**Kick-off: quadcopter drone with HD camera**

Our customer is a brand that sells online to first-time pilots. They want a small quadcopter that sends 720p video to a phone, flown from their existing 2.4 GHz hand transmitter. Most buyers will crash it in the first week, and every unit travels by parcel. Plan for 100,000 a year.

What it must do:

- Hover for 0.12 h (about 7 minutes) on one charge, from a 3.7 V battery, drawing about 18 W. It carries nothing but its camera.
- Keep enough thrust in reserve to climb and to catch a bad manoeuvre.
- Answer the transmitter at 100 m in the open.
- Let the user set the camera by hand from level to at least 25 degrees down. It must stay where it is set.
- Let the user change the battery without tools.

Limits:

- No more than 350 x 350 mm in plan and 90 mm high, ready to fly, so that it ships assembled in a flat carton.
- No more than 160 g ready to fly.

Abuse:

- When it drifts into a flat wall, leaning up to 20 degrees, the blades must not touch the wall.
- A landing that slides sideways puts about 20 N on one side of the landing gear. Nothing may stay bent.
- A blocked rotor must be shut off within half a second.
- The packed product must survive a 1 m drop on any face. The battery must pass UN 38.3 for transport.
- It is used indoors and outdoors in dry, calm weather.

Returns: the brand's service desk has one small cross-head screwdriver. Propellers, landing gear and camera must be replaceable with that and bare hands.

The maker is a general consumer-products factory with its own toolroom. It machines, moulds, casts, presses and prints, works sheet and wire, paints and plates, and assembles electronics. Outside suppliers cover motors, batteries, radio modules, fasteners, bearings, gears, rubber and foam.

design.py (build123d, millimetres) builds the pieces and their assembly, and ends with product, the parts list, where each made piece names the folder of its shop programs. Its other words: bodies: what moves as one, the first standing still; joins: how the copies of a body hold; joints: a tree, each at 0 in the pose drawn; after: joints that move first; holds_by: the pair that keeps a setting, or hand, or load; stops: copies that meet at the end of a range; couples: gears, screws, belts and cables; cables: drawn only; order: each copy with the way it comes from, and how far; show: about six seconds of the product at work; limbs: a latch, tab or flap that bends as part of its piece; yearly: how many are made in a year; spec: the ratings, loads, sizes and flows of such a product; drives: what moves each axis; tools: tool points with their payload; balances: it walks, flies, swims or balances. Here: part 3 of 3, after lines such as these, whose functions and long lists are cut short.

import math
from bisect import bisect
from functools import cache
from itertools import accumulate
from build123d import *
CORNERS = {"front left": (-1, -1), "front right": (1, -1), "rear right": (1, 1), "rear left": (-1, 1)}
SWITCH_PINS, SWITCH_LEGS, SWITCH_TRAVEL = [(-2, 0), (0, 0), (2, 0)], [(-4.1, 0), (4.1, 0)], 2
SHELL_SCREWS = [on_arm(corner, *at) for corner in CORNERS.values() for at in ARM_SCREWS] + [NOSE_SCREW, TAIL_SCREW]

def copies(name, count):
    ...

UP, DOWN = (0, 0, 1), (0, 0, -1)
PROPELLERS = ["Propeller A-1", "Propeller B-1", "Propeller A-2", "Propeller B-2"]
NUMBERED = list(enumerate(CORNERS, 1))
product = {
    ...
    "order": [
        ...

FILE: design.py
        {"put": copies("Switch screw", 2), "from": DOWN, "travel": 20},
        {"group": "flight controller", "steps": [
            {"put": ["Flight board-1"]}, {"put": [*copies("Motor socket", 4), *copies("Small socket", 5), "Camera header-1", "Barometer foam-1", "Receiver aerial-1"], "from": DOWN, "travel": 10}]},
        {"put": ["@flight controller"], "from": DOWN, "travel": 25},
        {"put": copies("Board screw", 4), "from": DOWN, "travel": 20},
        *[step for k, name in NUMBERED for step in (
            {"group": f"{name} motor with pinion", "steps": [{"put": [f"Motor-{k}", f"Motor shaft-{k}"]}, {"put": [f"Pinion-{k}"], "from": UP, "travel": 10}]},
            {"group": f"{name} shaft with gear", "steps": [{"put": [f"Rotor shaft-{k}"]}, {"put": [f"Main gear-{k}"], "from": DOWN, "travel": 35}]},
            {"group": f"{name} drive", "steps": [
                {"put": [f"Motor mount-{k}"]}, {"put": [f"Bush-{2 * k - 1}"], "from": UP, "travel": 30}, {"put": [f"Bush-{2 * k}"], "from": DOWN, "travel": 10},
                {"put": [f"@{name} motor with pinion"], "from": DOWN, "travel": 30}, {"put": [f"@{name} shaft with gear"], "from": UP, "travel": 50},
                {"put": [f"Drive collar-{k}"], "from": DOWN, "travel": 15}]},
            {"put": [f"@{name} drive"], "from": DOWN, "travel": 45})],
        {"put": [*copies("Motor plug", 4), *copies("Small plug", 5), "Header plug-1"], "from": DOWN, "travel": 25},
        {"group": "top", "steps": [{"put": ["Top shell-1"]}, {"put": ["Canopy-1"], "from": DOWN, "travel": 20}]},
        {"put": ["@top"], "from": DOWN, "travel": 40},
        {"put": copies("Shell screw", len(SHELL_SCREWS)) + copies("Pod screw", 8), "from": UP, "travel": 35},
        {"put": copies("Guard", 4), "from": DOWN, "travel": 35},
        {"put": copies("Guard screw", 4), "from": UP, "travel": 35},
        {"put": PROPELLERS, "from": DOWN, "travel": 15},
        {"put": copies("Propeller screw", 4), "from": DOWN, "travel": 15},
        {"put": copies("Spinner", 4), "from": DOWN, "travel": 10},
        {"put": ["Right skid-1"], "path": [[0, 0, 4], [40, 0, 0]]},
        {"put": ["Left skid-1"], "path": [[0, 0, 4], [-40, 0, 0]]},
        {"put": copies("Skid screw", 4), "from": UP, "travel": 40},
        {"group": "battery plugs", "steps": [{"put": ["Battery socket-1"]}, {"put": ["Battery plug-1"], "from": [-1, 0, 0], "travel": 10}]},
        {"put": ["@battery plugs"], "from": UP, "travel": 30},
        {"put": ["Battery-1"], "from": UP, "travel": 30},
        {"group": "lens head", "steps": [{"put": ["Lens head half-2"]}, {"put": ["Lens module-1", "Lens glass-1"], "from": UP, "travel": 12}, {"put": ["Lens head half-1"], "from": UP, "travel": 12}]},
        {"group": "camera", "steps": [
            {"put": ["Camera base-1"]}, {"put": ["Camera board-1", "Friction pad-1"], "from": UP, "travel": 15}, {"put": ["@lens head"], "from": UP, "travel": 20}, {"put": ["Camera aerial-1", "Grommet-1"], "from": UP, "travel": 15},
            {"put": ["Camera cover-1"], "from": UP, "travel": 15}, {"put": ["Camera screw-1"], "from": UP, "travel": 20},
            {"put": ["Battery door-1"], "from": DOWN, "travel": 15}, {"put": ["Camera screw-2", "Camera screw-3", "Friction pad-2", "Friction pad-3"], "from": DOWN, "travel": 25}]},
        {"put": ["@camera"], "from": UP, "travel": 50},
        {"put": ["Hinge pin-1"], "from": [1, 0, 0], "travel": 15},
        {"put": ["Hinge pin-2"], "from": [-1, 0, 0], "travel": 15},
        {"put": ["Camera plug-1"], "path": [[0, 0, 4.9], [0, -25, 0]]},
    ],
    "show": [
        {"move": {"power": SWITCH_TRAVEL}, "seconds": 0.4},
        {"light": True, "move": {"lens tilt": 20}, "seconds": 0.8},
        {"move": {f"{name} rotor": 360 * x * y for name, (x, y) in CORNERS.items()}, "seconds": 1.2},
        {"move": {"lens tilt": 0, **{f"{name} rotor": 2520 * x * y for name, (x, y) in CORNERS.items()}}, "seconds": 3.6, "steady": True},
    ],
    "spec": {"size": [320, 320, 80], "grams": 120, "volts": 3.7, "watts": 18, "run_hours": 0.12},
}
